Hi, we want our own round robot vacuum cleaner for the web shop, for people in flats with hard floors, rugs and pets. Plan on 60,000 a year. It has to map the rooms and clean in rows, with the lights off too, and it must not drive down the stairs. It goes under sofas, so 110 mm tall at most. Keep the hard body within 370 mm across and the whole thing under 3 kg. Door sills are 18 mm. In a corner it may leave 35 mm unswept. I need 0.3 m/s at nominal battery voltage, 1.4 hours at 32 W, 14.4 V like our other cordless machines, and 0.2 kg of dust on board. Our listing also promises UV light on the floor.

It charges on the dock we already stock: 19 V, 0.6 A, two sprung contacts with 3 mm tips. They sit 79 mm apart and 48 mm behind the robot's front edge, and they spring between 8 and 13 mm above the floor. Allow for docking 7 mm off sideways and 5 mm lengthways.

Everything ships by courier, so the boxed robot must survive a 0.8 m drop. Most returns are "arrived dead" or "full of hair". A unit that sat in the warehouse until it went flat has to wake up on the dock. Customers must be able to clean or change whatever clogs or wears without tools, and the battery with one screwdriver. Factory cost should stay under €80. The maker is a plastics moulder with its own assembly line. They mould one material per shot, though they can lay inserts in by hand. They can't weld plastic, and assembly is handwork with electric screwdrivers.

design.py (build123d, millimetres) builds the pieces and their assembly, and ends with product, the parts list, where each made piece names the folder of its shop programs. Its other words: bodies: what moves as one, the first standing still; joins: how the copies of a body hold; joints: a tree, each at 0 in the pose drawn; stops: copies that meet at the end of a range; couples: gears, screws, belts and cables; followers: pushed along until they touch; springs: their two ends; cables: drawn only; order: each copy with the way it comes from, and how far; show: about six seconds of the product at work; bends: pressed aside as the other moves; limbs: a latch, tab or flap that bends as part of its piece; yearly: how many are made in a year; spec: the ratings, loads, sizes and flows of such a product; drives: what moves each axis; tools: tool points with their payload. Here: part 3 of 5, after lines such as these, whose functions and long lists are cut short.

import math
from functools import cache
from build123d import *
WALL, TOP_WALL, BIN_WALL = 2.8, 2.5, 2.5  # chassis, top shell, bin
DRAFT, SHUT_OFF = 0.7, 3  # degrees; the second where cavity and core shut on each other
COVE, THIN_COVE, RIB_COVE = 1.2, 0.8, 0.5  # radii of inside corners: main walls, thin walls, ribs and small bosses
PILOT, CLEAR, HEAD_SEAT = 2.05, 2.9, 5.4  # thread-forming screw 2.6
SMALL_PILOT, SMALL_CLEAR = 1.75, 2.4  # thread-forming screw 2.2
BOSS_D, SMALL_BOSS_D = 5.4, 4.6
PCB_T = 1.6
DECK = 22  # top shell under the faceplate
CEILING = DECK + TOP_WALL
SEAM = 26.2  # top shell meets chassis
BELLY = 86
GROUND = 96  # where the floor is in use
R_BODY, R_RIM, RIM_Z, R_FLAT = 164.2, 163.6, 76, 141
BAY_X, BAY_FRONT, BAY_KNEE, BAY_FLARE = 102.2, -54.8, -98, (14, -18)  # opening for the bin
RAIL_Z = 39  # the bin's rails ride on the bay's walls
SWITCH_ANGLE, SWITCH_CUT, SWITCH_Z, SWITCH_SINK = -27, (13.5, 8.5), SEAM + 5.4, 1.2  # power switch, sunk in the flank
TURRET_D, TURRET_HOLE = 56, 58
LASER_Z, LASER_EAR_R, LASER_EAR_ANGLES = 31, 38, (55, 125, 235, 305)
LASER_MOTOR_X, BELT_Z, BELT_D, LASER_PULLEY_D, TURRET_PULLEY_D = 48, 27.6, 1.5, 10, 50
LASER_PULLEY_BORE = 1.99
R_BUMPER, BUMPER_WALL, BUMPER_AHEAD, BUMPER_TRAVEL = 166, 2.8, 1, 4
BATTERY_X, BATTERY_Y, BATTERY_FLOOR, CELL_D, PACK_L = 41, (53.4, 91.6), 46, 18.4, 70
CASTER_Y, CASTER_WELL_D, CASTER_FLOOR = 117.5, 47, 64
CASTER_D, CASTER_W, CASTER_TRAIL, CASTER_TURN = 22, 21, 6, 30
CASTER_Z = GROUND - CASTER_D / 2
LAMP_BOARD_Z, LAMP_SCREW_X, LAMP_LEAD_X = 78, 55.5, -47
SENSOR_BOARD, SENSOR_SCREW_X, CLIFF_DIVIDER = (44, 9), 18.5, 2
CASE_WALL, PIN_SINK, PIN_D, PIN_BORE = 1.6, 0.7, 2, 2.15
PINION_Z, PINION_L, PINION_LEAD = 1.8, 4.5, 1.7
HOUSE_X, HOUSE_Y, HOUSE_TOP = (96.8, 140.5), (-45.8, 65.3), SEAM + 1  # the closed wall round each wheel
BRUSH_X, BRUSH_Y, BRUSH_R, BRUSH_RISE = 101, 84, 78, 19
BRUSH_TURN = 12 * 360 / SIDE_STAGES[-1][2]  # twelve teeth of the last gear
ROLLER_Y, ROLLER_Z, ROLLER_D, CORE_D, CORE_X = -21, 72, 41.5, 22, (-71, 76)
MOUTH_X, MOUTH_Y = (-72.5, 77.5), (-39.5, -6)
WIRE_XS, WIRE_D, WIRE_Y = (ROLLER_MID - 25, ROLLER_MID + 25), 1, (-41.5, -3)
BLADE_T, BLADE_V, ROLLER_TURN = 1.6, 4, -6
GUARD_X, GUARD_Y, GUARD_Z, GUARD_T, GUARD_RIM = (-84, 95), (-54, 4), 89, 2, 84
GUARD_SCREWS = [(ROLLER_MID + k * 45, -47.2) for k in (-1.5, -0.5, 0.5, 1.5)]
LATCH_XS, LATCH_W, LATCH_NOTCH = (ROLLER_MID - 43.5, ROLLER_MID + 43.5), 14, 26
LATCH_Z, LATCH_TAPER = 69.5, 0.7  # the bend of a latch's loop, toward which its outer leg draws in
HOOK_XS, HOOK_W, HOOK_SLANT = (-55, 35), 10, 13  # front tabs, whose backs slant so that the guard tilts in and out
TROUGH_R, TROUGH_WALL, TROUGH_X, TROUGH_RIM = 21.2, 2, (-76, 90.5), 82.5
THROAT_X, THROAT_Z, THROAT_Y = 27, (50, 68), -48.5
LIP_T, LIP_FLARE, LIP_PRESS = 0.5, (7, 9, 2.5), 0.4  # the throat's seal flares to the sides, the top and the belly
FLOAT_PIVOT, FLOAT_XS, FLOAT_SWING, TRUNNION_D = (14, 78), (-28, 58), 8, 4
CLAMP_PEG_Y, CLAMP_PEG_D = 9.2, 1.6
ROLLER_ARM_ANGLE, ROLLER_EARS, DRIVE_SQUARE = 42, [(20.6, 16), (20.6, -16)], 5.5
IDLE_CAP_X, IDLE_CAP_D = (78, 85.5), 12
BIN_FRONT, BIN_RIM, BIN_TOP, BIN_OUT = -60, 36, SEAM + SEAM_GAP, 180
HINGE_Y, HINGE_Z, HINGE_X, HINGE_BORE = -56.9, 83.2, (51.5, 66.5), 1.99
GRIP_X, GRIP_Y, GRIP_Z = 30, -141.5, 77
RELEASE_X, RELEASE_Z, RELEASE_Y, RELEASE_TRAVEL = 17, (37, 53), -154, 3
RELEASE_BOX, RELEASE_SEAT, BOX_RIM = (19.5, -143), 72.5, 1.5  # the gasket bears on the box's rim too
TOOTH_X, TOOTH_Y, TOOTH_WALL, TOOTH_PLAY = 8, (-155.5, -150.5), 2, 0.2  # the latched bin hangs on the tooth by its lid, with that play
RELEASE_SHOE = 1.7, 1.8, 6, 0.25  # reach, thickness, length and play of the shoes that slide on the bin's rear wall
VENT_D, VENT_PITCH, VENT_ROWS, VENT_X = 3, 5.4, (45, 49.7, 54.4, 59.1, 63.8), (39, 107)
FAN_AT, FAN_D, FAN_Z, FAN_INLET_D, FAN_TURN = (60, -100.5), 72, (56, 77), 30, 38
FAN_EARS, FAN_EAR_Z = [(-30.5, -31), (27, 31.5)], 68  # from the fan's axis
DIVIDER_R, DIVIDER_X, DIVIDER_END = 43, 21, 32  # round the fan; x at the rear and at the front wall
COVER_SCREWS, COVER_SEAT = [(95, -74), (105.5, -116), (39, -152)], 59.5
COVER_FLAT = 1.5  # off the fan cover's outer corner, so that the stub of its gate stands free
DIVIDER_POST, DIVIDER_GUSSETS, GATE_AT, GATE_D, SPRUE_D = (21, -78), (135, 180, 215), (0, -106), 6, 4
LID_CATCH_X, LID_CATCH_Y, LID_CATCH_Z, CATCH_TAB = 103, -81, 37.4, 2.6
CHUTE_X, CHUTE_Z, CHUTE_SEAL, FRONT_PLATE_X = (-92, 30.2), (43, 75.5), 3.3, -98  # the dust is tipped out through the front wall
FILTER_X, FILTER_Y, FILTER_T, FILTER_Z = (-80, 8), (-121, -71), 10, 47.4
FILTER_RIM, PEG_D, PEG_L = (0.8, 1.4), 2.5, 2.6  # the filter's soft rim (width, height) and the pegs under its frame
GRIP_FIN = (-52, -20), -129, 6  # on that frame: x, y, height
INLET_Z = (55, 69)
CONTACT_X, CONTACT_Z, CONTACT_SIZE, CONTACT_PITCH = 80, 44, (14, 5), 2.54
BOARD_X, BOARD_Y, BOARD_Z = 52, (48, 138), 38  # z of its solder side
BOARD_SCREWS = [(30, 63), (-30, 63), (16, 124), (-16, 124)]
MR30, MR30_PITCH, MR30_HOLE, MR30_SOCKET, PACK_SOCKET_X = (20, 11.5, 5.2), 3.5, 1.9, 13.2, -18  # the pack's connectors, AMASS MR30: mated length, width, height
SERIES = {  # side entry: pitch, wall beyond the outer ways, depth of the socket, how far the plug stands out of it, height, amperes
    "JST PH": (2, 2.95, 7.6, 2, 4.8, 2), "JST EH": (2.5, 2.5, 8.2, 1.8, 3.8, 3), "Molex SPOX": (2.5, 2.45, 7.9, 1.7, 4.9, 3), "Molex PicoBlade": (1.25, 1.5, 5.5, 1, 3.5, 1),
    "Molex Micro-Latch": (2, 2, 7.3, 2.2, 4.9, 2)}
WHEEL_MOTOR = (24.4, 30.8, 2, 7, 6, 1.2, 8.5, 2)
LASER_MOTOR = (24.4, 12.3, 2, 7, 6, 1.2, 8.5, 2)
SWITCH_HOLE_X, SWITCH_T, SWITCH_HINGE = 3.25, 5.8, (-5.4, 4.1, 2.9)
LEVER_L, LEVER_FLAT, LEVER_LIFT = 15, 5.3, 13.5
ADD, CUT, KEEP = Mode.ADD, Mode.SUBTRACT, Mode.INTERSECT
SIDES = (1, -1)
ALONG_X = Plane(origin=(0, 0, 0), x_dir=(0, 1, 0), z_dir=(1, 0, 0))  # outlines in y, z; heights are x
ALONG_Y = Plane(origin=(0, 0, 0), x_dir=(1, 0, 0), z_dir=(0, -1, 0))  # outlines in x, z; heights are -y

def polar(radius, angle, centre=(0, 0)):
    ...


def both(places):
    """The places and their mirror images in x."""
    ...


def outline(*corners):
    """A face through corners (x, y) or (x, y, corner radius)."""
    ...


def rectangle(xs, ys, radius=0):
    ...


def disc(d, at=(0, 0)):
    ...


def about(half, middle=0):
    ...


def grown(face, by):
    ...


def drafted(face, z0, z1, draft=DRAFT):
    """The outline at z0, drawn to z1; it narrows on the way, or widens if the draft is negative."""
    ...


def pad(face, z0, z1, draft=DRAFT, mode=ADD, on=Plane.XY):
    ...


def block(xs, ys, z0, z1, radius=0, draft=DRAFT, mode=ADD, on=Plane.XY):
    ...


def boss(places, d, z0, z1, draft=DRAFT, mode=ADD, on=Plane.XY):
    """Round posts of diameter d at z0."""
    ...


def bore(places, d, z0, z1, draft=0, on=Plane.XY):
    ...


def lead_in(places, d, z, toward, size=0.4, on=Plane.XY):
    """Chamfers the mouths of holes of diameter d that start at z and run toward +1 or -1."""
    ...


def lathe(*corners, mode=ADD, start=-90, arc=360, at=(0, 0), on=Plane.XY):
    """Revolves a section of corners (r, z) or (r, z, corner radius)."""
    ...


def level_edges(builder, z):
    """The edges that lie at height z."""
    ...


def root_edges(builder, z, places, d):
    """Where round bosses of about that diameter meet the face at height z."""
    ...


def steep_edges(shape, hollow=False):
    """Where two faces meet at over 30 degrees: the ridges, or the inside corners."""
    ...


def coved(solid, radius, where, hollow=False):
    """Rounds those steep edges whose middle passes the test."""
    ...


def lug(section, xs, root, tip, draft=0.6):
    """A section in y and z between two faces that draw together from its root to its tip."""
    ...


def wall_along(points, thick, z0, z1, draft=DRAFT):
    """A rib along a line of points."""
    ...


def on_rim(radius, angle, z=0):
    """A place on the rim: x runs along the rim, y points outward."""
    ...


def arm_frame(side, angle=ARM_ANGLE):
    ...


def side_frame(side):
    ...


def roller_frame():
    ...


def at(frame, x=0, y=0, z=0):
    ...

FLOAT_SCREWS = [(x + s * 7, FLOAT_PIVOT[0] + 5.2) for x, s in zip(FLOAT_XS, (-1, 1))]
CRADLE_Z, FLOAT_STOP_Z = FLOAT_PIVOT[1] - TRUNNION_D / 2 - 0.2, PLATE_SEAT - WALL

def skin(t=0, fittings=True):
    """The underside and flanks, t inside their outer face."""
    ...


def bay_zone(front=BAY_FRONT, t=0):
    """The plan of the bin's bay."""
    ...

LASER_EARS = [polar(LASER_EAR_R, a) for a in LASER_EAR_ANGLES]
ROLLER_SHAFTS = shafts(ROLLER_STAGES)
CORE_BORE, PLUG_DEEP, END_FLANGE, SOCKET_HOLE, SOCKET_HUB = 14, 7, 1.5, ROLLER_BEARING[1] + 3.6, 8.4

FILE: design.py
def catch_bar(x, y_wall, y_bar, half, top):
    """A loop on the housing under which a barb of the guard catches."""
    s = 1 if y_bar > y_wall else -1
    for k in SIDES:
        block(about(0.9, x + k * (half + 1.3)), (y_wall, y_bar + s * 1.5), top, CATCH_Z - 0.3, draft=0)
    block(about(half + 1.3, x), (y_bar, y_bar + s * 1.5), top, CATCH_Z, draft=0)


CATCH_Z, LATCH_Y, HOOK_Y = 79.6, (-47.6, -52.9), GUARD_Y[1] + 0.25
FLOAT_LUG_Z = FLOAT_PIVOT[1] + (FLOAT_STOP_Z - FLOAT_PIVOT[1] - polar(FLOAT_PIVOT[0] - ROLLER_Y + 3, FLOAT_SWING)[1]) / math.cos(math.radians(FLOAT_SWING))
REAR_RIM, SADDLE_X = CATCH_Z + 2.6, IDLE_CAP_X[1] - 1.7


def trough_section(t):
    """Across the trough, t outside its inner face; it opens toward the belly."""
    r = TROUGH_R + t
    return outline((ROLLER_Y - r - 0.25, TROUGH_RIM + 2 * (not t)), (ROLLER_Y - r + 0.1, ROLLER_Z - r, r - 0.5), (ROLLER_Y + r - 0.1, ROLLER_Z - r, r - 0.5),
                   (ROLLER_Y + r + 0.25, TROUGH_RIM + 2 * (not t)))


def leaning(x0, x1, lean):
    """The trough's length; its end walls lean in toward the roof."""
    return ALONG_Y * drafted(outline((x0 + lean, 40), (x1 - 0.45, 40), (x1, TROUGH_RIM + 3), (x0, TROUGH_RIM + 3)), -60, 60, 0)


def trough_room():
    x0, x1 = TROUGH_X
    return coved((ALONG_X * drafted(trough_section(0), x0 - 1, x1 + 1, 0) & leaning(x0, x1, 0.45)).solid(), COVE, lambda point: point.Z < TROUGH_RIM)


def throat_passage():
    return ALONG_Y * drafted(rectangle(about(THROAT_X - 0.3), (THROAT_Z[0] + 0.3, THROAT_Z[1] - 0.3), 2), -ROLLER_Y, 70, -0.5)


def float_lug_room():
    """From the lug that ends the float to the trough's rim."""
    return drafted(rectangle((TROUGH_X[1] + 1, HOUSE_X[0]), about(3, ROLLER_Y)), FLOAT_LUG_Z, TROUGH_RIM, -SHUT_OFF)


def make_roller_housing():
    """The floating trough with its throat, pivots and catches."""
    (x0, x1), t = TROUGH_X, TROUGH_WALL
    front, rear = ROLLER_Y + TROUGH_R + t, ROLLER_Y - TROUGH_R - t
    ears = [at(roller_frame(), *ear)[1:] for ear in ROLLER_EARS]
    with BuildPart() as housing:
        pad(trough_section(t), x0 - t, x1 + t + 1, 0, on=ALONG_X)
        add(leaning(x0 - t, x1 + t, 0), mode=KEEP)
        block(about(THROAT_X + 1.8), (THROAT_Z[0] - 1.8, THROAT_Z[1] + 1.8), -THROAT_Y, 4 - ROLLER_Y, 3.8, -0.5, on=ALONG_Y)
        for y, z in ears:  # ears for the gear case
            pad(disc(6.4, (y, z)) + outline((y - 3.1, z), (y + 3.1, z), (y - 2, z + 9), (y - 9, z + 5)), x0 - t, x0, 0, on=ALONG_X)
        add([trough_room(), throat_passage()], mode=CUT)
        block((x0 - t - 1, x1 + t + 1), (rear - 2, rear + t + 1), REAR_RIM, TROUGH_RIM + 1, draft=0, mode=CUT)
        bore([(ROLLER_Y, ROLLER_Z)], SOCKET_HOLE, x0 - t, x0 + 1, on=ALONG_X)
        bore(ears, SMALL_CLEAR, x0 - t, x0, on=ALONG_X)
        with BuildPart():  # saddle of the idle cap
            block(about(1.3, SADDLE_X), about(TROUGH_R + 0.8, ROLLER_Y), ROLLER_Z - TROUGH_R - 1, ROLLER_Z + 5)
            pad(trough_section(1), x0, x1, 0, KEEP, ALONG_X)
            r = IDLE_CAP_D / 2 + 0.05
            pad(outline((ROLLER_Y - r, ROLLER_Z - r, r - 0.1), (ROLLER_Y + r, ROLLER_Z - r, r - 0.1), (ROLLER_Y + r + 0.2, BELLY), (ROLLER_Y - r - 0.2, BELLY)), x0, x1, 0, CUT, ALONG_X)
        fillet(steep_edges(housing.part, True).filter_by_position(Axis.X, *about(1.5, SADDLE_X)).filter_by(lambda edge: edge.length > 5), THIN_COVE)
        y, z = FLOAT_PIVOT
        for x, s in zip(FLOAT_XS, (-1, 1)):  # arms and trunnions
            block(about(1.6, x), (front - 1, y + 3.4), z, z + 3.4, 0.8)
            block(about(1.6, x), (front - 1, y + 3.4), z, z - 3.4, 0.8)
            boss([FLOAT_PIVOT], TRUNNION_D, x, x + s * 9.4, 0, on=ALONG_X)
            boss([FLOAT_PIVOT], TRUNNION_D + 1.6, x, x + s * 4.8, 0, on=ALONG_X)
        for x in LATCH_XS:
            catch_bar(x, rear + 1, LATCH_Y[1] - 0.15, LATCH_W / 2, REAR_RIM)
        for x in HOOK_XS:
            catch_bar(x, front - 1, HOOK_Y + 0.15, HOOK_W / 2, CATCH_Z + 2.2)
        block((x1 + 1, HOUSE_X[0] - 1.6), about(3, ROLLER_Y), FLOAT_LUG_Z, FLOAT_LUG_Z - 2.5, draft=0)  # this lug ends the float on the chassis
        add(float_lug_room() & drafted(rectangle((x1 + 1, x1 + t + 0.3), about(6, ROLLER_Y)), FLOAT_LUG_Z, TROUGH_RIM))  # its rib
    return housing.part


def make_pivot_clamp():
    """A peg keeps it from turning with its screw."""
    peg = CLAMP_PEG_Y - FLOAT_SCREWS[0][1]
    with BuildPart() as clamp:
        block(about(2), (peg - 2, 0), 0, -2, 0.8, 0)
        boss([(0, 0)], BOSS_D, 0, -2, 0)
        bore([(0, 0)], CLEAR, 0, -2)
        bore([(0, peg)], CLAMP_PEG_D + 0.2, 0, -2)
    return clamp.part


def make_throat_seal():
    """Silicone of 30 Shore A, stretched over the throat. Its flared lip folds aside on the bin rather than being crushed:
    0.25 N at most, and with its friction half of the moment by which the housing's weight lowers it.."""
    half, (z0, z1), y0, y1 = THROAT_X + 1.75, (THROAT_Z[0] - 1.75, THROAT_Z[1] + 1.75), -THROAT_Y, LIP_PRESS - HINGE_Y
    mouth = rectangle(about(half), (z0, z1), 3.75)

    def lip(t):
        """The funnel that lies t outside the lip's inner face."""
        walls = [t * math.hypot(1, flare / (y1 - y0)) for flare in LIP_FLARE]
        ends = ((y0, 3.75, walls), (y1, 10, [wall + flare for wall, flare in zip(walls, LIP_FLARE)]))
        return Solid.make_loft([(ALONG_Y * Pos(0, 0, y) * rectangle(about(half + side), (z0 - top, z1 + belly), r + 1.2 * t)).outer_wire() for y, r, (side, top, belly) in ends], True)

    with BuildPart() as seal:
        pad(grown(mouth, 1), y0 - 3.6, y0, 0, on=ALONG_Y)
        add(lip(LIP_T))
        pad(grown(mouth, -0.3), y0 - 3.6, y0, 0, CUT, ALONG_Y)
        add(lip(0), mode=CUT)
    return seal.part


SCRAPER_Z = GUARD_Z - GUARD_T - 1
STRIP_Z, SCRAPER_BACK, GUARD_SEAT = SCRAPER_Z - 2, SCRAPER_Z - 0.15, GUARD_Z - 1.9  # the strip squeezes the scraper; the screws' heads lie flush
SCRAPER_LIP = (MOUTH_Y[0] + 0.8, SCRAPER_BACK), (MOUTH_Y[0] + 4.6, GUARD_Z + 1.6)  # root and edge


def guard_openings():
    """The mouth, and a notch for each latch."""
    notches = [rectangle(about(LATCH_NOTCH / 2, x), (GUARD_Y[0] - 1, LATCH_Y[0] - 1)) for x in LATCH_XS]
    return [drafted(rectangle(MOUTH_X, MOUTH_Y), GUARD_Z - GUARD_T - 0.5, GUARD_Z, 0), *(drafted(notch, GUARD_Z, GUARD_RIM, SHUT_OFF) for notch in notches)]

def make_guard():
    (x0, x1), (y0, y1), t = GUARD_X, GUARD_Y, GUARD_T
    section = lambda t, z: outline((y0 + t, z), (y0 + t + 0.1, GUARD_Z - 1.6 - t, 2.4 - t), (y0 + 5, GUARD_Z - t), (MOUTH_Y[1] + 1, GUARD_Z - t, 8 - t),
                                   (y1 - t - 0.1, GUARD_Z - 2.6 - t * 0.8), (y1 - t, z))
    with BuildPart() as guard:
        pad(section(0, GUARD_RIM), x0, x1, 0, on=ALONG_X)
        block(GUARD_X, about(40, ROLLER_Y), GUARD_RIM, GROUND, mode=KEEP)
        add(ALONG_X * drafted(section(1.4, GUARD_RIM - 1), x0, x1, 0) & drafted(rectangle((x0 + t, x1 - t), about(40, ROLLER_Y)), GUARD_RIM - 1, GUARD_Z - t), mode=CUT)
        for x in MOUTH_X:  # the seams of the end runners
            block(about(0.25, x + math.copysign(0.25, x)), about(40, ROLLER_Y), GUARD_Z - 0.25, GROUND, draft=0, mode=CUT)
        add(guard_openings(), mode=CUT)
        leg, pad_y = LATCH_Y
        heel = pad_y + LATCH_TAPER
        for x in LATCH_XS:  # sprung latches, each in its notch
            add(lug(outline((leg + 0.1, GUARD_Z - 1), (leg - 0.1, LATCH_Z, 2.2), (heel, LATCH_Z, 2.2), (pad_y, CATCH_Z - 2.4), (pad_y - 0.9, CATCH_Z - 0.6), (pad_y - 0.9, CATCH_Z - 0.05),
                        (pad_y, CATCH_Z - 0.05), (pad_y + 0.1, GUARD_Z - 1.2, 0.5), (pad_y + 1.2, GUARD_Z - 1.2, 0.5), (pad_y + 1.35, CATCH_Z - 2.4),
                        (heel + 1.2, LATCH_Z + 1.2, 1), (leg - 1.35, LATCH_Z + 1.2, 1), (leg - 1.15, GUARD_Z - 1)), about(LATCH_W / 2, x), GUARD_Z, LATCH_Z - 0.5, SHUT_OFF))
        knee, toe = y1 - 1.37, CATCH_Z - 1.6
        slant = (TROUGH_RIM - toe) * math.tan(math.radians(HOOK_SLANT))
        for x in HOOK_XS:
            add(lug(outline((y1 - 1.4, GUARD_RIM + 1), (knee, TROUGH_RIM), (knee + slant, toe), (HOOK_Y + 0.3, toe), (HOOK_Y + 0.8, CATCH_Z - 0.6), (HOOK_Y + 0.8, CATCH_Z - 0.05),
                            (HOOK_Y + 0.06, CATCH_Z - 0.05), (y1, GUARD_RIM), (y1 - 0.4, GUARD_RIM + 1)), about(HOOK_W / 2, x), GUARD_RIM + 1, CATCH_Z - 2.4, SHUT_OFF))
        # ribs that bear on the housing and hold the idle cap in its saddle
        cap = ROLLER_Z + IDLE_CAP_D / 2
        block(about(0.8, SADDLE_X - 1.5), about(6, ROLLER_Y), GUARD_Z - 1, cap + 0.05)
        block((IDLE_CAP_X[1] + 0.1, IDLE_CAP_X[1] + 1.7), about(6, ROLLER_Y), GUARD_Z - 1, cap - 5)
        for x, half in ((TROUGH_X[0] - 1, 0.8), (TROUGH_X[1] + 1, 0.8)):
            block(about(half, x), (ROLLER_Y - 18, ROLLER_Y + 17), GUARD_Z - 1, TROUGH_RIM)
        rib_roots = steep_edges(guard.part, True).filter_by_position(Axis.Z, *about(0.1, GUARD_Z - t)).filter_by(Axis.Y)
        fillet(rib_roots.filter_by_position(Axis.X, TROUGH_X[0] - 2, TROUGH_X[1] + 1).filter_by(lambda edge: edge.length > 2 * IDLE_CAP_D), THIN_COVE)
        block((TROUGH_X[0], TROUGH_X[1]), (y1 - 3.6, y1 - 1), GUARD_Z - 2.9, TROUGH_RIM)
        boss(GUARD_SCREWS, 6.6, GUARD_Z - 1, SCRAPER_Z, 2)
        bore(GUARD_SCREWS, 4.6, GUARD_SEAT, GUARD_Z)
        bore(GUARD_SCREWS, SMALL_CLEAR, SCRAPER_Z, GUARD_Z)
        bore([(x, y) for x in WIRE_XS for y in WIRE_Y], WIRE_D + 0.06, GUARD_Z - 4, GUARD_Z)
    return guard.part


def make_scraper():
    y = MOUTH_Y[0]
    with BuildPart() as scraper:
        pad(outline((y - 7.5, SCRAPER_BACK), *SCRAPER_LIP, (y + 3.8, GUARD_Z + 2.2), (y + 0.2, SCRAPER_Z + 1.2), (y, SCRAPER_Z + 1), (y - 7.5, SCRAPER_Z + 1)),
            MOUTH_X[0] + 0.2, MOUTH_X[1] - 0.2, 0, on=ALONG_X)
        bore(GUARD_SCREWS, 6.7, SCRAPER_BACK, GUARD_Z)
        for x in WIRE_XS:  # the wires pass through it
            block(about(0.7, x), (y - 2.8, y + 6), SCRAPER_BACK, GROUND, draft=0, mode=CUT)
    return scraper.part


def make_scraper_strip():
    """Clamps the scraper."""
    with BuildPart() as strip:
        block((MOUTH_X[0] + 0.2, MOUTH_X[1] - 0.2), (MOUTH_Y[0] - 7.5, MOUTH_Y[0] + 0.5), SCRAPER_Z, STRIP_Z, draft=0)
        boss(GUARD_SCREWS, 6.4, SCRAPER_Z, STRIP_Z, 0)
        boss(GUARD_SCREWS, SMALL_BOSS_D, STRIP_Z, GUARD_SEAT - 6.8, 1)
        block((MOUTH_X[0] + 0.2, MOUTH_X[1] - 0.2), (MOUTH_Y[0] - 4.4, MOUTH_Y[0] - 3), SCRAPER_Z - 1, REAR_RIM + 0.1)
        bore(GUARD_SCREWS, SMALL_PILOT + 0.05, SCRAPER_Z, GUARD_SEAT - 6.8, 0.6)
    return strip.part


WIRE_Z, WIRE_BEND, WIRE_LEG = GUARD_Z + 0.6, 1.2, 3.4


def make_guard_wire():
    (y0, y1), r = WIRE_Y, WIRE_BEND
    with BuildPart() as wire:
        with BuildLine(Plane.YZ) as middle:
            FilletPolyline((y0, WIRE_Z - WIRE_LEG), (y0, WIRE_Z), (y1, WIRE_Z), (y1, WIRE_Z - WIRE_LEG), radius=r)
        with BuildSketch(Plane((0, y0, WIRE_Z - WIRE_LEG))):
            Circle(WIRE_D / 2)
        sweep(path=middle.wire())
    return wire.part


# ======== Dust bin
FAN_EAR_PLACES = [(FAN_AT[0] + x, FAN_AT[1] + y) for x, y in FAN_EARS]
PLATE_T, GASKET_T = 2, 1.5
FRONT_PLATE = Pos(0, BIN_FRONT + 0.75 * GASKET_T, BELLY) * Rot(89.5, 0, 0) * Pos(0, -BELLY)  # the inner face of the lid's front plate, in x and z
LID_RIM = BIN_RIM - 0.75 * GASKET_T  # the lid squeezes both gaskets by a quarter


def bin_outline(t=0):
    """The bin's plan at its rim, t inside it."""
    return grown(bay_zone(BIN_FRONT, 0.1), -t) & disc(2 * (R_BODY - 0.1 - t))


def fan_zone(t=0):
    """The fan's chamber, right of the divider, grown by t."""
    return disc(2 * (DIVIDER_R + t), FAN_AT) + outline((DIVIDER_X - t, FAN_AT[1]), (DIVIDER_END - t, FAN_AT[1]), (DIVIDER_END - t, -40), (150, -40), (150, -190), (DIVIDER_X - t, -190))


def release_zone(t=0):
    return rectangle(about(RELEASE_BOX[0] + t), (-190, RELEASE_BOX[1] + t))


def vent_places():
    count = int((VENT_X[1] - VENT_X[0]) / VENT_PITCH) + 1
    return [(VENT_X[0] + (k + row % 2 / 2) * VENT_PITCH, z) for row, z in enumerate(VENT_ROWS) for k in range(abs(row - 2) // 2, count - abs(row - 2) // 2 - row % 2)]


def bin_solid(t=0):
    with BuildPart() as body:
        add(skin(t, False))
        pad(grown(bay_zone(BIN_FRONT + 3, 0.1), -t), BIN_RIM - t, GROUND, 0.5, KEEP)
        block(about(110), (BIN_FRONT - 1.2 * t, 0), BELLY, BIN_RIM - 3, draft=-0.5 if not t else 0.5, mode=CUT)
        block(about(GRIP_X + t), (-190, GRIP_Y + t), GRIP_Z - t, GROUND, 6 + t, -4, CUT)  # finger recess
    return body.part


def release_notch():
    return drafted(rectangle(about(RELEASE_X + 0.25), (-170, -158)), RELEASE_Z[1] + RELEASE_TRAVEL, BIN_RIM, -0.5)


def front_openings():
    """The chute, and the window of the fan's contacts."""
    with BuildPart() as openings:
        block(CHUTE_X, CHUTE_Z, -BIN_FRONT - 1, -BIN_FRONT + 4, 2, 0, on=ALONG_Y)
        block(about(CONTACT_SIZE[0] / 2, CONTACT_X), about(CONTACT_SIZE[1] / 2, CONTACT_Z), -BIN_FRONT - 1, -BIN_FRONT + 4, 0, 0, on=ALONG_Y)
    return openings.part


def vents():
    """Exhaust holes on the fan's side; on the dust side the same pattern is blind."""
    reach = lambda x, deep: math.sqrt((R_RIM - deep) ** 2 - (abs(x) + VENT_D / 2) ** 2)
    holes = [(x, z, reach(x, BIN_WALL + 0.2)) for x, z in vent_places()] + [(-x, z, reach(x, -0.1)) for x, z in vent_places()]
    return [ALONG_Y * drafted(disc(VENT_D, (x, z)), 170, end, 0) for x, z, end in holes]


FRAME_POSTS = [(-x, y) for x, y in COVER_SCREWS]


def bin_rooms():
    """For the dust, the fan and the release; the divider and the release's box stand between them."""
    inside, reach = bin_solid(BIN_WALL), lambda plan, draft: drafted(plan, BELLY, BIN_TOP, draft)
    rooms = inside - reach(fan_zone(1.2), 0.5) - reach(release_zone(2.4), 0.5), inside & reach(fan_zone(-1.2), -0.5), inside & reach(release_zone(), -0.5)
    at_grip = lambda point: GRIP_X - 7 < abs(point.X) < GRIP_X + 4 and point.Y < GRIP_Y + 3.5  # the flanks of the finger recess run out in the slope
    return [coved(room.solid(), COVE, lambda point: point.Z > BIN_RIM and not at_grip(point)) for room in rooms]


def make_bin_body():
    y, z = HINGE_Y, HINGE_Z
    with BuildPart() as body:
        add(coved(bin_solid().solid(), COVE, lambda point: abs(point.Y - BAY_KNEE) < 1, hollow=True))  # where its sides flare
        add(bin_rooms(), mode=CUT)
        with BuildPart() as ribs:  # bosses and ribs, on the floor
            block(about(R_BODY), (-R_BODY, 0), BELLY, BELLY - BIN_WALL, draft=0)
            boss(FAN_EAR_PLACES, BOSS_D, BELLY, FAN_EAR_Z)
            boss([DIVIDER_POST], 4.5, BELLY, 76)
            with Locations((-27, 0)), GridLocations(10, 0, 11, 1):
                block(about(0.6), (BIN_FRONT - 7, BIN_FRONT), BELLY, 76)
            knee = (-86, BIN_FRONT - 7)
            wall_along([(DIVIDER_END, BIN_FRONT - 7), knee], 1.2, BELLY, 76)
            fillet(steep_edges(ribs.part, True), RIB_COVE)
            wall_along([knee, FRAME_POSTS[0]], 1.2, BELLY, 76)
            boss(COVER_SCREWS, BOSS_D, BELLY, COVER_SEAT, 0.6)
            boss(FRAME_POSTS, 4.5, BELLY, BIN_RIM + PLATE_T + PEG_L, 0.6)  # the filter frame pushes onto these
            boss(FRAME_POSTS, PEG_D, BIN_RIM + PLATE_T + PEG_L, BIN_RIM + PLATE_T + 0.1, 0)
            with Locations((0, -80)), GridLocations(2 * BAY_X - 4, 11, 2, 4):
                block(about(2), about(0.6), BELLY, 78)
            for s in SIDES:
                block(about(0.6, s * (BAY_X - 4.2)), (BAY_KNEE + 1, BIN_FRONT - 1), BELLY, 78)
                block(about(0.6, s * COVER_SCREWS[2][0]), (-R_BODY, COVER_SCREWS[2][1]), BELLY, 66)
            for angle in DIVIDER_GUSSETS:
                wall_along([polar(r, angle, FAN_AT) for r in (DIVIDER_R, DIVIDER_R - 4)], 1.2, BELLY, 78)
            add(bin_solid(0.8), mode=KEEP)
        with BuildPart():  # rails, hinge cheeks, floor lips, and the well for the release's screw
            for s in SIDES:
                for ys in ((BAY_KNEE, LID_CATCH_Y - 5.5), (LID_CATCH_Y + 13, BIN_FRONT - 1)):
                    block((s * (BAY_X - 1), s * (BAY_X + 3)), ys, BIN_RIM, RAIL_Z - 0.25, 0, 0)
                x, top = LID_CATCH_X + 0.6, LID_CATCH_Z  # barb for the lid's catch
                pad(outline((s * (BAY_X - 1), BIN_RIM), (s * (x - 0.9), BIN_RIM), (s * x, top - 0.4), (s * x, top), (s * (BAY_X - 1), top)), *about(2, -LID_CATCH_Y), 0, on=ALONG_Y)
                pad(outline((BIN_FRONT - 1, BELLY - 0.2), (y + 2.4, BELLY - 0.2, 2), (y + 2.4, z - 2.6, 2), (BIN_FRONT - 1, z - 2.6)),
                    s * (HINGE_X[1] + 0.25), s * (HINGE_X[1] + 4.25), 0, on=ALONG_X)
            for xs in ((-BAY_X + 0.6, GUARD_X[0] - 1), (GUARD_X[1] + 1, BAY_X - 0.6)):
                block(xs, (BIN_FRONT - 1, BAY_FRONT - 0.05), BELLY, BELLY - 1.6, 0, 0)
            boss([(0, RELEASE_Y)], 12.4, GRIP_Z - 1, RELEASE_SEAT - 1.8)
        with BuildPart(mode=CUT):
            boss(FAN_EAR_PLACES, PILOT, FAN_EAR_Z, FAN_EAR_Z + 8, 0)
            for place in COVER_SCREWS:
                boss([place], PILOT + 0.05, COVER_SEAT, COVER_SEAT + 13, 0.5)
            pad(bin_outline(1.2) - release_zone(BOX_RIM), BIN_RIM, BIN_RIM + PLATE_T, 0)  # rebate for filter frame and fan cover
            lathe((SPRUE_D / 2, BELLY), (GATE_D / 2, BELLY), (GATE_D / 2 - 0.3, BELLY - 0.3), (SPRUE_D / 2 + 0.3, BELLY - 0.3), at=GATE_AT)  # ring round the gate's scar
            boss([(0, RELEASE_Y)], 9.6, GRIP_Z, RELEASE_SEAT, 5)
            boss([(0, RELEASE_Y)], 5.8, RELEASE_SEAT, RELEASE_SEAT - 1.8, 0)
            add([release_notch(), front_openings()])
            for s in SIDES:
                boss([(y, z)], HINGE_BORE, s * HINGE_X[1], s * (HINGE_X[1] + 5), 0, on=ALONG_X)
        add(vents(), mode=CUT)
    return body.part


def catch_reliefs():
    """The window in each of the lid's loops, and the gaps that free its legs."""
    windows = [drafted(rectangle((s * (BAY_X - 0.25), s * (LID_CATCH_X + 2)), about(2.3, LID_CATCH_Y)), BIN_TOP, LID_CATCH_Z + 0.05, 0.5) for s in SIDES]
    gaps = [drafted(rectangle((s * (BAY_X - 0.05), s * LID_CATCH_X), about(4.3, LID_CATCH_Y)), LID_RIM, BIN_TOP + 2, 0.5) for s in SIDES]
    return windows, gaps


def bin_inlet():
    return ALONG_Y * drafted(rectangle(about(THROAT_X), INLET_Z, 6.8), -HINGE_Y - 1, -BIN_FRONT, 0)


def lid_rooms():
    """For the air, and for the release's tooth."""
    inside = drafted(bin_outline(2.4), LID_RIM, BIN_TOP + BIN_WALL)
    rooms = inside - drafted(release_zone(2), BIN_TOP + 1, LID_RIM), inside & drafted(release_zone(0.2), BIN_TOP + 1, LID_RIM, -DRAFT)
    return [coved(room.solid(), COVE, lambda point: point.Z < LID_RIM - 0.1) for room in rooms]


def make_bin_lid():
    """Its hollow leads the air from the filter over to the fan. Its front plate reaches the hinge at the belly and shuts the chute,
    so that opening the lid lets the dust out."""
    y, z = HINGE_Y, HINGE_Z
    inside = lambda height: at(FRONT_PLATE, 0, height)[1]
    section = lambda top, *end: outline((BIN_FRONT - 1, top), (y, top, 1), *end, (inside(LID_RIM), LID_RIM), (BIN_FRONT - 1, LID_RIM))
    with BuildPart() as lid:
        pad(bin_outline(), LID_RIM, BIN_TOP)
        add(lid_rooms(), mode=CUT)
        for xs, edge in (((-HINGE_X[0], HINGE_X[0]), z), ((FRONT_PLATE_X, -HINGE_X[1]), z - 3.7)):
            pad(section(LID_RIM - BIN_WALL, (y, edge), (inside(edge), edge)), *xs, 0, on=ALONG_X)
        add(bin_inlet(), mode=CUT)
        for s in SIDES:
            knuckle = (y, z - 4.5), (y + 2.3, z - 1), (y + 2.3, z + 2.3, 2), (inside(z + 2.3), z + 2.3, 1.8)
            pad(section(BIN_TOP + 1, *knuckle), s * HINGE_X[0], s * HINGE_X[1], 0, on=ALONG_X)
            bore([(y, z)], PIN_BORE, s * HINGE_X[1], s * (HINGE_X[1] - 8), on=ALONG_X)
            x = s * (LID_CATCH_X + 1.1)  # a sprung loop with a thumb tab catches behind the body's barb
            block((s * (BAY_X - 1.5), x), about(4.3, LID_CATCH_Y), LID_RIM, BIN_TOP, draft=0.5)
            block((s * LID_CATCH_X, x), about(4.3, LID_CATCH_Y), LID_RIM, LID_CATCH_Z + 1.3, draft=0.5)
            block((x - s * 0.5, x + s * CATCH_TAB), about(4.2, LID_CATCH_Y), LID_CATCH_Z + 0.05, LID_CATCH_Z + 1.3, draft=0)
        for reliefs in catch_reliefs():
            add(reliefs, mode=CUT)
        for x in (FILTER_X[0] + 20, FILTER_X[1] - 20):  # ribs that hold the filter down
            block(about(0.65, x), (FILTER_Y[0] - 2, FILTER_Y[1] + 2), BIN_TOP + 1, BIN_RIM - 0.05)
        fillet(level_edges(lid, BIN_TOP + BIN_WALL).filter_by_position(Axis.X, *FILTER_X).filter_by_position(Axis.Y, FILTER_Y[0] - 3, FILTER_Y[1] + 3), RIB_COVE)
        block(about(TOOTH_X + 0.6), (TOOTH_Y[0] - 4.5, TOOTH_Y[1] + TOOTH_PLAY), BIN_TOP, BIN_TOP + BIN_WALL, 0.5, 0, CUT)
    return lid.part


def make_bin_gasket():
    with BuildPart() as gasket:
        pad(bin_outline(0.1) - (bin_outline(4.5) - release_zone(4)) - release_zone(-0.5), LID_RIM, LID_RIM + GASKET_T, 0)
    return gasket.part


def make_chute_gasket():
    chute = rectangle(CHUTE_X, CHUTE_Z, 2)
    with BuildPart() as gasket:
        pad(grown(chute, CHUTE_SEAL) - grown(chute, 0.1), 0, GASKET_T, 0)
    return gasket.part


def make_filter_frame():
    """Covers the dust chamber."""
    pocket, under = rectangle(FILTER_X, FILTER_Y, 2), BIN_RIM + PLATE_T
    with BuildPart() as frame:
        pad(bin_outline(1.35) - fan_zone(0.1) - release_zone(BOX_RIM + 0.15), BIN_RIM, BIN_RIM + PLATE_T, 0)
        pad(grown(pocket, 1.6), BIN_RIM + 1, FILTER_Z + 1.6)
        fillet(frame.faces().filter_by_position(Axis.Z, under, under).filter_by(Plane.XY)[0].inner_wires().edges(), THIN_COVE)
        xs, y, high = GRIP_FIN
        block(xs, about(0.8, y), BIN_RIM, BIN_RIM - high, 0.7)
        fillet(frame.faces().filter_by_position(Axis.Z, BIN_RIM, BIN_RIM).filter_by(Plane.XY)[0].inner_wires().edges(), THIN_COVE)
        pad(pocket, BIN_RIM, FILTER_Z, mode=CUT)
        pad(grown(pocket, FILTER_RIM[0]), BIN_RIM, BIN_RIM + FILTER_RIM[1], 0, CUT)
        boss(FRAME_POSTS, 5.4, under, under + PEG_L, 2)
        bore(FRAME_POSTS, PEG_D - 0.06, under, under + PEG_L)
        lead_in(FRAME_POSTS, PEG_D - 0.06, under + PEG_L, -1, 0.25)
        long, wide = (FILTER_X[1] - FILTER_X[0] - 3) / 3, (FILTER_Y[1] - FILTER_Y[0] - 3) / 2
        with Locations((sum(FILTER_X) / 2, sum(FILTER_Y) / 2)), GridLocations(long, wide, 3, 2):
            block(about(long / 2 - 1), about(wide / 2 - 1), FILTER_Z, FILTER_Z + 1.6, 1, 0, CUT)
    return frame.part


FAN_SEAL_T = 3
FUNNEL_Z = FAN_Z[0] - 0.7 * FAN_SEAL_T


def divider_joint(over, inset):
    """A strip along the divider, between fan cover and filter frame; it reaches that far over the divider's middle."""
    return (fan_zone(over) - fan_zone(-1.9)) & bin_outline(inset) & rectangle(about(BAY_X), (RELEASE_BOX[1] + BOX_RIM + 0.02, 0))


def make_divider_seal():
    """The filter frame squeezes it sideways by a quarter, so that no dust passes the filter by."""
    with BuildPart() as seal:
        pad(divider_joint(0.8, 1.25), BIN_RIM, BIN_RIM + PLATE_T, 0)
    return seal.part


def make_fan_cover():
    """Shuts the fan's chamber and leads the air into its inlet."""
    r = FAN_INLET_D / 2
    with BuildPart() as cover:
        pad((bin_outline(1.35) & fan_zone(-0.1)) - release_zone(BOX_RIM + 0.15) - divider_joint(0.8, 0), BIN_RIM, BIN_RIM + PLATE_T, 0)
        split(bisect_by=Plane.YZ.offset(cover.part.bounding_box().max.X - COVER_FLAT), keep=Keep.BOTTOM)
        lathe((0, BIN_RIM + 1), (r + 11, BIN_RIM + 1), (r + 6, FUNNEL_Z), (0, FUNNEL_Z), at=FAN_AT)
        boss(COVER_SCREWS, 8.2, BIN_RIM + 1, COVER_SEAT)
        fillet(root_edges(cover, BIN_RIM + PLATE_T, [FAN_AT], 2 * r + 21.4), COVE)
        fillet(root_edges(cover, BIN_RIM + PLATE_T, COVER_SCREWS, 8.2), RIB_COVE)
        lathe((0, BIN_RIM), (r + 9.3, BIN_RIM), (r + 4.6, FUNNEL_Z - 1.8, THIN_COVE), (r, FUNNEL_Z - 1.8), (r, FUNNEL_Z), (0, FUNNEL_Z), at=FAN_AT, mode=CUT)
        bore(COVER_SCREWS, 5.7, BIN_RIM, COVER_SEAT - 1.8, DRAFT)
        bore(COVER_SCREWS, CLEAR, BIN_RIM, COVER_SEAT)
    return cover.part


def make_fan_seal():
    with BuildPart() as seal:
        boss([(0, 0)], FAN_INLET_D + 12, 0, FAN_SEAL_T, 0)
        bore([(0, 0)], FAN_INLET_D + 1, 0, FAN_SEAL_T)
    return seal.part


FLAP_T, FLAP_SIZE, FLAP_BOND, FLAP_OPEN = 0.8, (2 * THROAT_X + 4, INLET_Z[1] - INLET_Z[0] + 10), 6, 40


def make_inlet_flap():
    """Bonded along one edge, it lifts with the air and keeps the dust in."""
    x, high = FLAP_SIZE[0] / 2, FLAP_SIZE[1]
    with BuildPart() as flap:
        pad(outline((-x, 0, 2), (x, 0, 2), (x, high - 9.7, 2), (x - 5.2, high, 2), (5.2 - x, high, 2), (-x, high - 9.7, 2)), 0, FLAP_T, 0)
    return flap.part


def finger_pocket():
    pocket = ALONG_Y * drafted(rectangle(about(RELEASE_X - 2.2), (RELEASE_Z[0] + 2, RELEASE_Z[1] - 2), 0.6), -RELEASE_BOX[1] + 2.2, 180, -0.5)
    return coved(pocket, RIB_COVE, lambda point: point.Y > RELEASE_Y)


def make_bin_release():
    """A finger in its pocket draws it toward the belly, and its tooth leaves the top shell."""
    z0, z1 = RELEASE_Z
    plan = disc(2 * R_BODY + 3) & rectangle(about(RELEASE_X), (-190, RELEASE_BOX[1] - 0.4))
    with BuildPart() as release:
        pad(plan, z0, z1, 0.5)
        add(finger_pocket(), mode=CUT)
        for s in SIDES:  # guides
            block((s * (RELEASE_X - 1.9), s * (RELEASE_X - 0.2)), (-160, RELEASE_BOX[1] - 0.6), z1 - 1, RELEASE_SEAT - 1.5, draft=0.5)
        block(about(RELEASE_X - 1), (RELEASE_BOX[1] - 2.3, RELEASE_BOX[1] - 0.6), z1 - 1, RELEASE_SEAT - 1.5, draft=0.5)
        within_guides = steep_edges(release.part, True).filter_by_position(Axis.X, *about(RELEASE_X - 1)).filter_by_position(Axis.Y, -R_BODY, RELEASE_BOX[1] - 1)
        fillet(within_guides, THIN_COVE)
        boss([(0, RELEASE_Y)], 5.6, z1 - 1, RELEASE_SEAT, 0.5)
        fillet(root_edges(release, z1, [(0, RELEASE_Y)], 5.6), RIB_COVE)
        bore([(0, RELEASE_Y)], PILOT + 0.05, RELEASE_SEAT, z1, 0.5)
        reach, thick, long, play = RELEASE_SHOE  # they take the tooth's thrust close to it, so that the guides don't jam
        face = play - math.sqrt((R_BODY - BIN_WALL - 0.15) ** 2 - (RELEASE_X + reach) ** 2)
        for s in SIDES:
            block((s * (RELEASE_X - 1), s * (RELEASE_X + reach)), (face, face + thick), z0, z0 + long)
        y0, y1 = TOOTH_Y  # its slope rides over the catch as the bin goes in, on three ribs
        pad(outline((y0 - 0.05, z0 + 1), (y0 + 0.05, CEILING - 0.4), (y0 + 0.7, CEILING - 0.4), (y1, SEAM + 0.3), (y1 + 0.1, z0 + 1)), -TOOTH_X, TOOTH_X, 0, on=ALONG_X)
        pad(outline((-TOOTH_X - 0.01, z0), (-TOOTH_X + 0.2, CEILING - 1), (TOOTH_X - 0.2, CEILING - 1), (TOOTH_X + 0.01, z0), (30, z0), (30, BELLY), (-30, BELLY), (-30, z0)), 130, 170, 0, KEEP, ALONG_Y)
        for s in SIDES:
            block((s * TOOTH_WALL / 2, s * (TOOTH_X - TOOTH_WALL)), (y0 + TOOTH_WALL, y1 + 1), z0, CEILING - 1, RIB_COVE, -0.5, CUT)
    return release.part


# ======== Boards, bare; their parts stand on +z
def make_board(size, holes, hole_d, radius=1):
    with BuildPart() as board:
        block(about(size[0] / 2), about(size[1] / 2), 0, PCB_T, radius, 0)
        bore(holes, hole_d, 0, PCB_T)
    return board.part


def on_board(x, y):
    """A place of the robot in the main board's own coordinates."""
    return -x, y - sum(BOARD_Y) / 2


MAIN_BOARD = ((2 * BOARD_X, BOARD_Y[1] - BOARD_Y[0]), [on_board(*p) for p in BOARD_SCREWS], CLEAR, 3)
LAMP_BOARD = ((2 * LAMP_SCREW_X + 6, 12), both([(LAMP_SCREW_X, 0)]), SMALL_CLEAR)
EYE_BOARD = (SENSOR_BOARD, both([(SENSOR_SCREW_X, 0)]), SMALL_CLEAR)


def make_main_board():
    with BuildPart() as board:
        add(make_board(*MAIN_BOARD))
        bore([on_board(PACK_SOCKET_X + k * MR30_PITCH, BOARD_Y[0] + MR30_SOCKET) for k in (-1, 0, 1)], MR30_HOLE, 0, PCB_T)
    return board.part


# ======== Bought parts, drawn to their catalogue sizes
def make_screw(d, length, tapping=True):
    """Pan head with a cross recess; the head bears on z = 0."""
    head, high, tip = (0.95 * d, 0.83 * d, 0.8 * d) if tapping else (d, 0.82 * d, 0.12 * d)
    with BuildPart() as screw:
        lathe((0, -length), (0.1 * d if tapping else 0.38 * d, -length), (d / 2, tip - length), (d / 2, 0), (head, 0), (head, high, 0.45 * d), (0, high))
        with PolarLocations(0, 2, 0, 180):
            pad(outline((-0.55 * d, high), (-0.12 * d, 0.3 * d), (0.12 * d, 0.3 * d), (0.55 * d, high)), -0.11 * d, 0.11 * d, 0, CUT, ALONG_X)
    return screw.part


def make_pin(d, length):
    r, c = d / 2, d / 10
    with BuildPart() as pin:
        lathe((0, 0), (r - c, 0), (r, c), (r, length - c), (r - c, length), (0, length))
    return pin.part


def knurl(d, z0, z1):
    """Straight ridges on a shank of diameter d."""
    with PolarLocations(d / 2 - 0.115, 8, 22.5):
        boss([(0, 0)], 0.3, z0, z1, 0)


def make_knurled_pin(d, length, z0, z1):
    with BuildPart() as pin:
        add(make_pin(d, length))
        knurl(d, z0, z1)
    return pin.part


def make_ring(inside, outside, width):
    with BuildPart() as ring:
        boss([(0, 0)], outside, 0, width, 0)
        bore([(0, 0)], inside, 0, width)
    return ring.part


def make_bearing_ring(size, inner):
    d, outside, width = size
    split = d + (outside - d) / 3
    return make_ring(d, split, width) if inner else make_ring(split + 0.1, outside, width)


def make_e_clip():
    with BuildPart() as clip:
        add(make_ring(3.2, 7, 0.6))
        pad(outline((0, -1.35), (1.5, -1.35), (4, -2.4), (4, 2.4), (1.5, 1.35), (0, 1.35)), 0, 0.6, 0, CUT)
    return clip.part


def make_motor_can(motor, tail=0):
    """The front face lies on z = 0, the can toward -z; its screws lie along y."""
    d, long, shaft, _, boss_d, boss_high, screw_at, thread = motor
    with BuildPart() as can:
        lathe((0, boss_high), (boss_d / 2, boss_high), (boss_d / 2, 0), (d / 2, 0, 0.9), (d / 2, 3 - long), (d / 2 - 0.5, 3 - long), (d / 2 - 0.5, -long),
              (3, -long), (3, -long - 1), (0, -long - 1))
        bore([(0, 0)], shaft + 0.04, boss_high, -long - 1 if tail else -4)
        bore([(0, s * screw_at) for s in SIDES], thread, 0, -3.2)
        for s in SIDES:
            block(about(0.2, s * 0.33 * d), about(1), -long, -long - (1 if tail else 2.5), draft=0)  # terminals
            if long > 30:
                block(about(4), (s * (d / 2 - 1.5), s * d), 6 - long, 8.5 - long, draft=0, mode=CUT)  # cooling windows
    return can.part


def make_motor_shaft(motor, tail=0):
    _, long, shaft, out = motor[:4]
    with BuildPart() as rotor:
        boss([(0, 0)], shaft, out, -long - tail if tail else -3.9, 0)
        boss([(0, 0)], shaft + 0.012, PINION_Z + PINION_LEAD, out - 0.3, 0)  # knurling swells it
        knurl(shaft, PINION_Z + PINION_LEAD, out - 0.3)
    return rotor.part


def make_encoder_board():
    """Soldered to the motor's terminals, with two Hall sensors and a socket."""
    back = -WHEEL_MOTOR[1] - 1
    with BuildPart() as board:
        boss([(0, 0)], 22, back, back - 1, 0)
        bore([(0, 0)], 4, back, back - 1)
        for angle in (60, -60):
            with Locations(Rot(0, 0, angle)):
                block((6.2, 7.8), about(2), back - 1, back - 4, draft=0)
        block((-9.5, -6.2), about(4.5), back - 1, back - 4, draft=0)
    return board.part


def make_switch_case():
    with BuildPart() as case:
        block(about(6.4), (-1.5, 5), 0, SWITCH_T, 0.4, 0)
        bore(both([(SWITCH_HOLE_X, 0)]), 2.05, 0, SWITCH_T)
        block((-6, 2.4), (3.5, 6), 1.2, 4.6, draft=0, mode=CUT)
        bore([SWITCH_HINGE[:2]], 1, 0, SWITCH_T)
        for x in (-5.08, 0, 5.08):
            block(about(0.25, x), (-5, -1.5), 2.3, 3.5, draft=0)
    return case.part


def make_switch_lever():
    back = LEVER_FLAT - SWITCH_HINGE[1]
    with BuildPart() as lever:
        with Locations(Location(SWITCH_HINGE, (0, 0, LEVER_LIFT))):
            boss([(0, 0)], 0.9, -2.7, 2.7, 0)
            pad(outline((-0.12, 0), (0.12, 0), (0.12, back - 0.25), (LEVER_L, back - 0.25), (LEVER_L, back), (-0.12, back)), -1.6, 1.6, 0)
    return lever.part


def make_rocker_housing():
    with BuildPart() as housing:
        block(about(7.5), about(5.25), 0, 1.5, 1, 0)
        block(about(6.6), about(4.1), 0, -10.5, draft=0)
        with PolarLocations(0, 2):
            pad(outline((6.55, -1.9), (7.3, -2.6), (6.55, -6.8)), -1.9, 1.9, 0, on=ALONG_Y)  # snap wedges
        block(about(5.6), about(3.4), -4, 2, draft=0, mode=CUT)
        bore([(0, 0.75)], 1.3, -3.85, 3.85, on=ALONG_Y)
        for x in (0, 5):
            block(about(0.4, x), about(1.4), -10.5, -16.5, draft=0)
    return housing.part


def make_rocker():
    with BuildPart() as rocker:
        with Locations(Pos(0, 0, 0.75) * Rot(0, -11, 0)):
            pad(disc(10.9) & outline((0, 1.05), (5.5, 2.1), (5.5, -2), (-5.5, -2), (-5.5, 2.1)), -3.25, 3.25, 0, on=ALONG_Y)
            boss([(0, 0)], 1.2, -3.8, 3.8, 0, on=ALONG_Y)
    return rocker.part


def make_tact_body():
    with BuildPart() as body:
        block(about(3), about(3), 0, 3.5, draft=0)
        bore([(0, 0)], 3.7, 3.5, 2.45)
        for s in SIDES:
            for k in SIDES:
                block((s * 2.9, s * 4.5), about(0.35, k * 2.25), 0, 0.3, draft=0)
    return body.part


def make_tact_stem():
    with BuildPart() as stem:
        boss([(0, 0)], 3.5, 2.7, 13, 0)
    return stem.part


def make_speaker():
    """Its rim lies on z = 0 and sounds toward +z."""
    with BuildPart() as speaker:
        lathe((0, -1.4), (5, -2), (11, -0.6), (12, -0.6), (12, 0), (14, 0), (14, -1.1), (11.7, -1.1), (11, -3.1), (6.75, -3.1), (6.75, -5, 0.5), (0, -5))
        block((7.2, 10.6), about(2.5), -3.1, -3.7, draft=0)  # terminals
    return speaker.part


def make_battery():
    """Four 18650 cells, two by two, sleeved with their protection board."""
    r = CELL_D / 2 - 0.05
    with BuildPart() as pack:
        boss([(s * r, CELL_D + k * r) for s in SIDES for k in SIDES], CELL_D, -PACK_L / 2, PACK_L / 2, 0, on=ALONG_X)
        block(about(CELL_D - 1.5), (1.5, 2 * CELL_D - 3), -PACK_L / 2 + 0.5, PACK_L / 2 + 3, r - 1.5, 0, on=ALONG_X)
    return pack.part


CUSHION_T = 1.5


def make_battery_pad():
    with BuildPart() as cushion:
        block(about(30), about(15), 0, CUSHION_T, 2, 0)
    return cushion.part


def make_fan_casing():
    """A volute whose inlet faces -z and whose outlet points to the rear."""
    (z0, z1), r = FAN_Z, FAN_D / 2
    outlet = lambda t: rectangle((-r + 12 + t, -4 - t), (-r - 6 - t, 0))
    with BuildPart() as casing:
        lathe((0, z0), (r, z0, 4), (r, z1, 6), (0, z1))
        pad(outlet(0), z0 + 2, z1 - 4, 0)
        for ear in FAN_EARS:
            wall_along([(0, 0), ear], 6, FAN_EAR_Z, FAN_EAR_Z - 2, 0)
        boss(FAN_EARS, 6.4, FAN_EAR_Z, FAN_EAR_Z - 2, 0)
        lathe((0, z0 + 1.5), (r - 1.5, z0 + 1.5, 2.5), (r - 1.5, z1 - 1.5, 4.5), (0, z1 - 1.5), mode=CUT)
        pad(outlet(1.4), z0 + 3.4, z1 - 5.4, 0, CUT)
        bore([(0, 0)], FAN_INLET_D, z0, z0 + 2)
        boss([(0, 0)], 22, z1 - 1, z1 - 8, 0)  # stator
        bore([(0, 0)], 3.05, z1 - 8, z1 - 2)
        bore(FAN_EARS, CLEAR, FAN_EAR_Z, FAN_EAR_Z - 2)
    return casing.part


def make_fan_impeller():
    z0, z1 = FAN_Z
    with BuildPart() as impeller:
        lathe((0, z0 + 6), (4, z0 + 6), (11, z1 - 10), (28, z1 - 10), (28, z1 - 8.8), (1.5, z1 - 8.8), (1.5, z1 - 2.2), (0, z1 - 2.2))
        with PolarLocations(0, 9):
            pad(outline((13, 0), (20, 7), (23, 15), (22.2, 15.4), (19.2, 7.5), (12.4, 0.7)), z0 + 3, z1 - 9.5, 0)
        lathe((15.5, z0 + 2.2), (28, z0 + 2.2), (28, z0 + 3.2), (15.5, z0 + 3.2))
    return impeller.part


def make_fan_driver():
    """The motor's plate and driver board."""
    z = FAN_Z[1]
    with BuildPart() as driver:
        with Locations(Rot(0, 0, -FAN_TURN)):
            pad(outline((-12, -15), (8, -15), (8, -10), (17, -8), (19, 9), (8, 14), (-8, 14), (-16, 15), (-16, 7), (-12, 6)), z, z + 2.4, 0)
            block((9, 18), (-17, -7), z, z + 3, 1, 0)
        boss([(0, 0)], 8, z, z + 4, 0)
    return driver.part


def make_filter():
    """Pleated paper in a soft rim, with a tab to pull it out by."""
    x, y = (FILTER_X[1] - FILTER_X[0]) / 2 - 0.1, (FILTER_Y[1] - FILTER_Y[0]) / 2 - 0.1
    with BuildPart() as cartridge:
        block(about(x), about(y), 0, FILTER_T + 1, 2)
        pad(grown(rectangle(about(x), about(y), 1.9), FILTER_RIM[0] + 0.13), 0, FILTER_RIM[1], 0)
        block(about(9), (-y, 1.2 - y), 0, -6, draft=0)
        for k in range(-9, 10):
            pad(outline((4.2 * k - 1.7, 0), (4.2 * k, FILTER_T), (4.2 * k + 1.7, 0)), 2.5 - y, y - 2.5, 0, CUT, ALONG_Y)
    return cartridge.part


def make_mesh():
    with BuildPart() as mesh:
        block(about((FILTER_X[1] - FILTER_X[0]) / 2 - 0.4), about((FILTER_Y[1] - FILTER_Y[0]) / 2 - 0.4), 0, 0.4, 2, 0)
    return mesh.part


def make_contact_pins():
    with BuildPart() as pins:
        block(about(CONTACT_SIZE[0] / 2), (-7, 4), 0, CONTACT_SIZE[1], draft=0)
        block(about(13.5), about(3), 0, 2, 2.5, 0)
        bore(both([(10.5, 0)]), SMALL_CLEAR, 0, 2)
        boss([(CONTACT_PITCH * k, CONTACT_SIZE[1] / 2) for k in (-1.5, -0.5, 0.5, 1.5)], 1.2, 7, 9.2, 0, on=ALONG_Y)
    return pins.part

def make_contact_plate():
    """Four gold lands in a flanged block; they face +y."""
    with BuildPart() as plate:
        block(about(CONTACT_SIZE[0] / 2 + 0.02), about(CONTACT_SIZE[1] / 2 + 0.02), 0.2, 4.5, draft=0, on=ALONG_Y)
        block(about(CONTACT_SIZE[0] / 2 + 1.2), about(CONTACT_SIZE[1] / 2 + 1), 2.7, 4.5, draft=0, on=ALONG_Y)
    return plate.part


def make_laser_base():
    """Carries the turret's bearing, its induction coil and the motor's seat."""
    z = LASER_Z
    with BuildPart() as base:
        boss([(0, 0)], 62, z, z + 8, 0)
        boss([(LASER_MOTOR_X, 0)], 28, z, z + 1.6, 0)
        block((0, LASER_MOTOR_X), about(14), z, z + 1.6, draft=0)
        for ear in LASER_EARS:
            wall_along([(0, 0), ear], 7, z, z + 2, 0)
        boss(LASER_EARS, 7, z, z + 2, 0)
        bore(LASER_EARS, CLEAR, z, z + 2)
        bore([(0, 0)], 37.1, z, z + 6)
        bore([(LASER_MOTOR_X, 0)], LASER_MOTOR[4] + 0.1, z, z + 2)
        bore([(LASER_MOTOR_X, s * LASER_MOTOR[6]) for s in SIDES], 2.3, z, z + 2)
        block(about(6, 9), (26, 33), z + 2.5, z + 7.5, draft=0)  # socket
    return base.part


def groove(d):
    """The corners of a belt groove on a pulley of that pitch diameter."""
    r, b = d / 2, BELT_D
    return (r + 0.5 * b, BELT_Z - 0.8 * b), (r - 0.5 * b, BELT_Z - 0.4 * b), (r - 0.5 * b, BELT_Z + 0.4 * b), (r + 0.5 * b, BELT_Z + 0.8 * b)


def make_laser_turret():
    """Laser and camera look out under the cap."""
    r = TURRET_D / 2
    with BuildPart() as turret:
        lathe((0, 3.5), (r, 3.5, 2), (r, DECK + 3), (TURRET_PULLEY_D / 2 + 0.75, DECK + 3), *groove(TURRET_PULLEY_D), (TURRET_PULLEY_D / 2 + 0.75, LASER_Z - 0.4),
              (18.5, LASER_Z - 0.4), (18.5, LASER_Z + 5.95), (0, LASER_Z + 5.95))
        bore([(-12, 10.5)], 6, 18, r, on=ALONG_Y)
        bore([(11, 10.5)], 8.4, 18, r, on=ALONG_Y)
    return turret.part


def make_laser_pulley():
    r = LASER_PULLEY_D / 2 + 0.75
    with BuildPart() as pulley:
        lathe((0, BELT_Z - 2), (r, BELT_Z - 2), *groove(LASER_PULLEY_D), (r, BELT_Z + 2), (0, BELT_Z + 2), start=90)
        bore([(0, 0)], LASER_PULLEY_BORE, *about(2, BELT_Z))
    return pulley.part


def make_laser_belt():
    r1, r2, c = TURRET_PULLEY_D / 2, LASER_PULLEY_D / 2, LASER_MOTOR_X
    a = math.degrees(math.acos((r1 - r2) / c))
    with BuildPart() as belt:
        with BuildLine() as middle:
            run = Line(polar(r1, a), polar(r2, a, (c, 0)))
            ThreePointArc(polar(r2, a, (c, 0)), (c + r2, 0), polar(r2, -a, (c, 0)))
            Line(polar(r2, -a, (c, 0)), polar(r1, -a))
            ThreePointArc(polar(r1, -a), (-r1, 0), polar(r1, a))
        with BuildSketch(Plane(run @ 0, z_dir=run % 0)):
            Circle(BELT_D / 2)
        sweep(path=middle.wire())
    return belt.part


def make_connector(series, ways):
    """A keyed socket with its plug in it; the leads leave toward +x, from x = 0."""
    pitch, wall, deep, proud, high, _ = SERIES[series]
    row = (ways - 1) * pitch / 2
    with BuildPart() as connector:
        block((-proud - deep, -proud), about(row + wall), 0, high, draft=0)
        block((-proud, 0), about(row + wall - 0.6), 0.3, high - 0.2, draft=0)
        block((-proud - 4, -proud), about(row + 0.55), high - 0.6, high, draft=0, mode=CUT)
    return connector.part


def make_pack_connector():
    """A keyed MR30 socket with its plug in it; the plug's leads leave toward +x, from x = 0."""
    long, wide, high = MR30
    with BuildPart() as connector:
        pad(outline((-wide / 2, 0, 1), (wide / 2, 0, 2.5), (wide / 2, high, 2.5), (-wide / 2, high, 1)), -long, 0, 0, on=ALONG_X)
    return connector.part


# ======== Places
FLIP = Rot(180, 0, 0)  # for what is fitted from the top shell's side
ARMS, SIDE_DRIVES, ROLLER_DRIVE = [arm_frame(s) for s in SIDES], [side_frame(s) for s in SIDES], roller_frame()  # right, then left
BUMPER = Pos(0, BUMPER_AHEAD)
CASTER = Pos(0, CASTER_Y) * Rot(0, 0, CASTER_TURN)
CASTER_AXLE = CASTER * Pos(0, CASTER_TRAIL, CASTER_Z) * Rot(0, 90, 0)
ROLLER = Pos(0, ROLLER_Y, ROLLER_Z) * Rot(ROLLER_TURN, 0, 0)
IDLE_END = Pos(IDLE_CAP_X[0], ROLLER_Y, ROLLER_Z) * Location(ALONG_X)
SOCKET = ROLLER_DRIVE * Pos(ROLLER_SHAFTS[-1], 0)
BRUSHES = [Pos(s * BRUSH_X, BRUSH_Y) * Rot(0, 0, BRUSH_TURN) for s in SIDES]
LASER_DRIVE = Pos(LASER_MOTOR_X, 0, LASER_Z + 1.6) * FLIP
BOARD_FACE = BOARD_Z - PCB_T
FAN = Pos(*FAN_AT)
FLAP = FRONT_PLATE * Pos(0, INLET_Z[0] - 8)
PACK_PLUG = Location(Plane((0.1 - BATTERY_X, sum(BATTERY_Y) / 2, BATTERY_FLOOR + MR30[0] + 4), x_dir=(0, 0, 1), z_dir=(1, 0, 0)))  # in the bay, beside the pack
PACK_SOCKET = Pos(PACK_SOCKET_X, BOARD_Y[0] + MR30_SOCKET - MR30[0], BOARD_FACE) * Rot(0, 0, 270) * FLIP
FILTER = Pos(sum(FILTER_X) / 2, sum(FILTER_Y) / 2, FILTER_Z)
POWER_SWITCH = on_rim(R_BODY - SWITCH_SINK, SWITCH_ANGLE, SWITCH_Z) * Rot(-90, 0, 0)
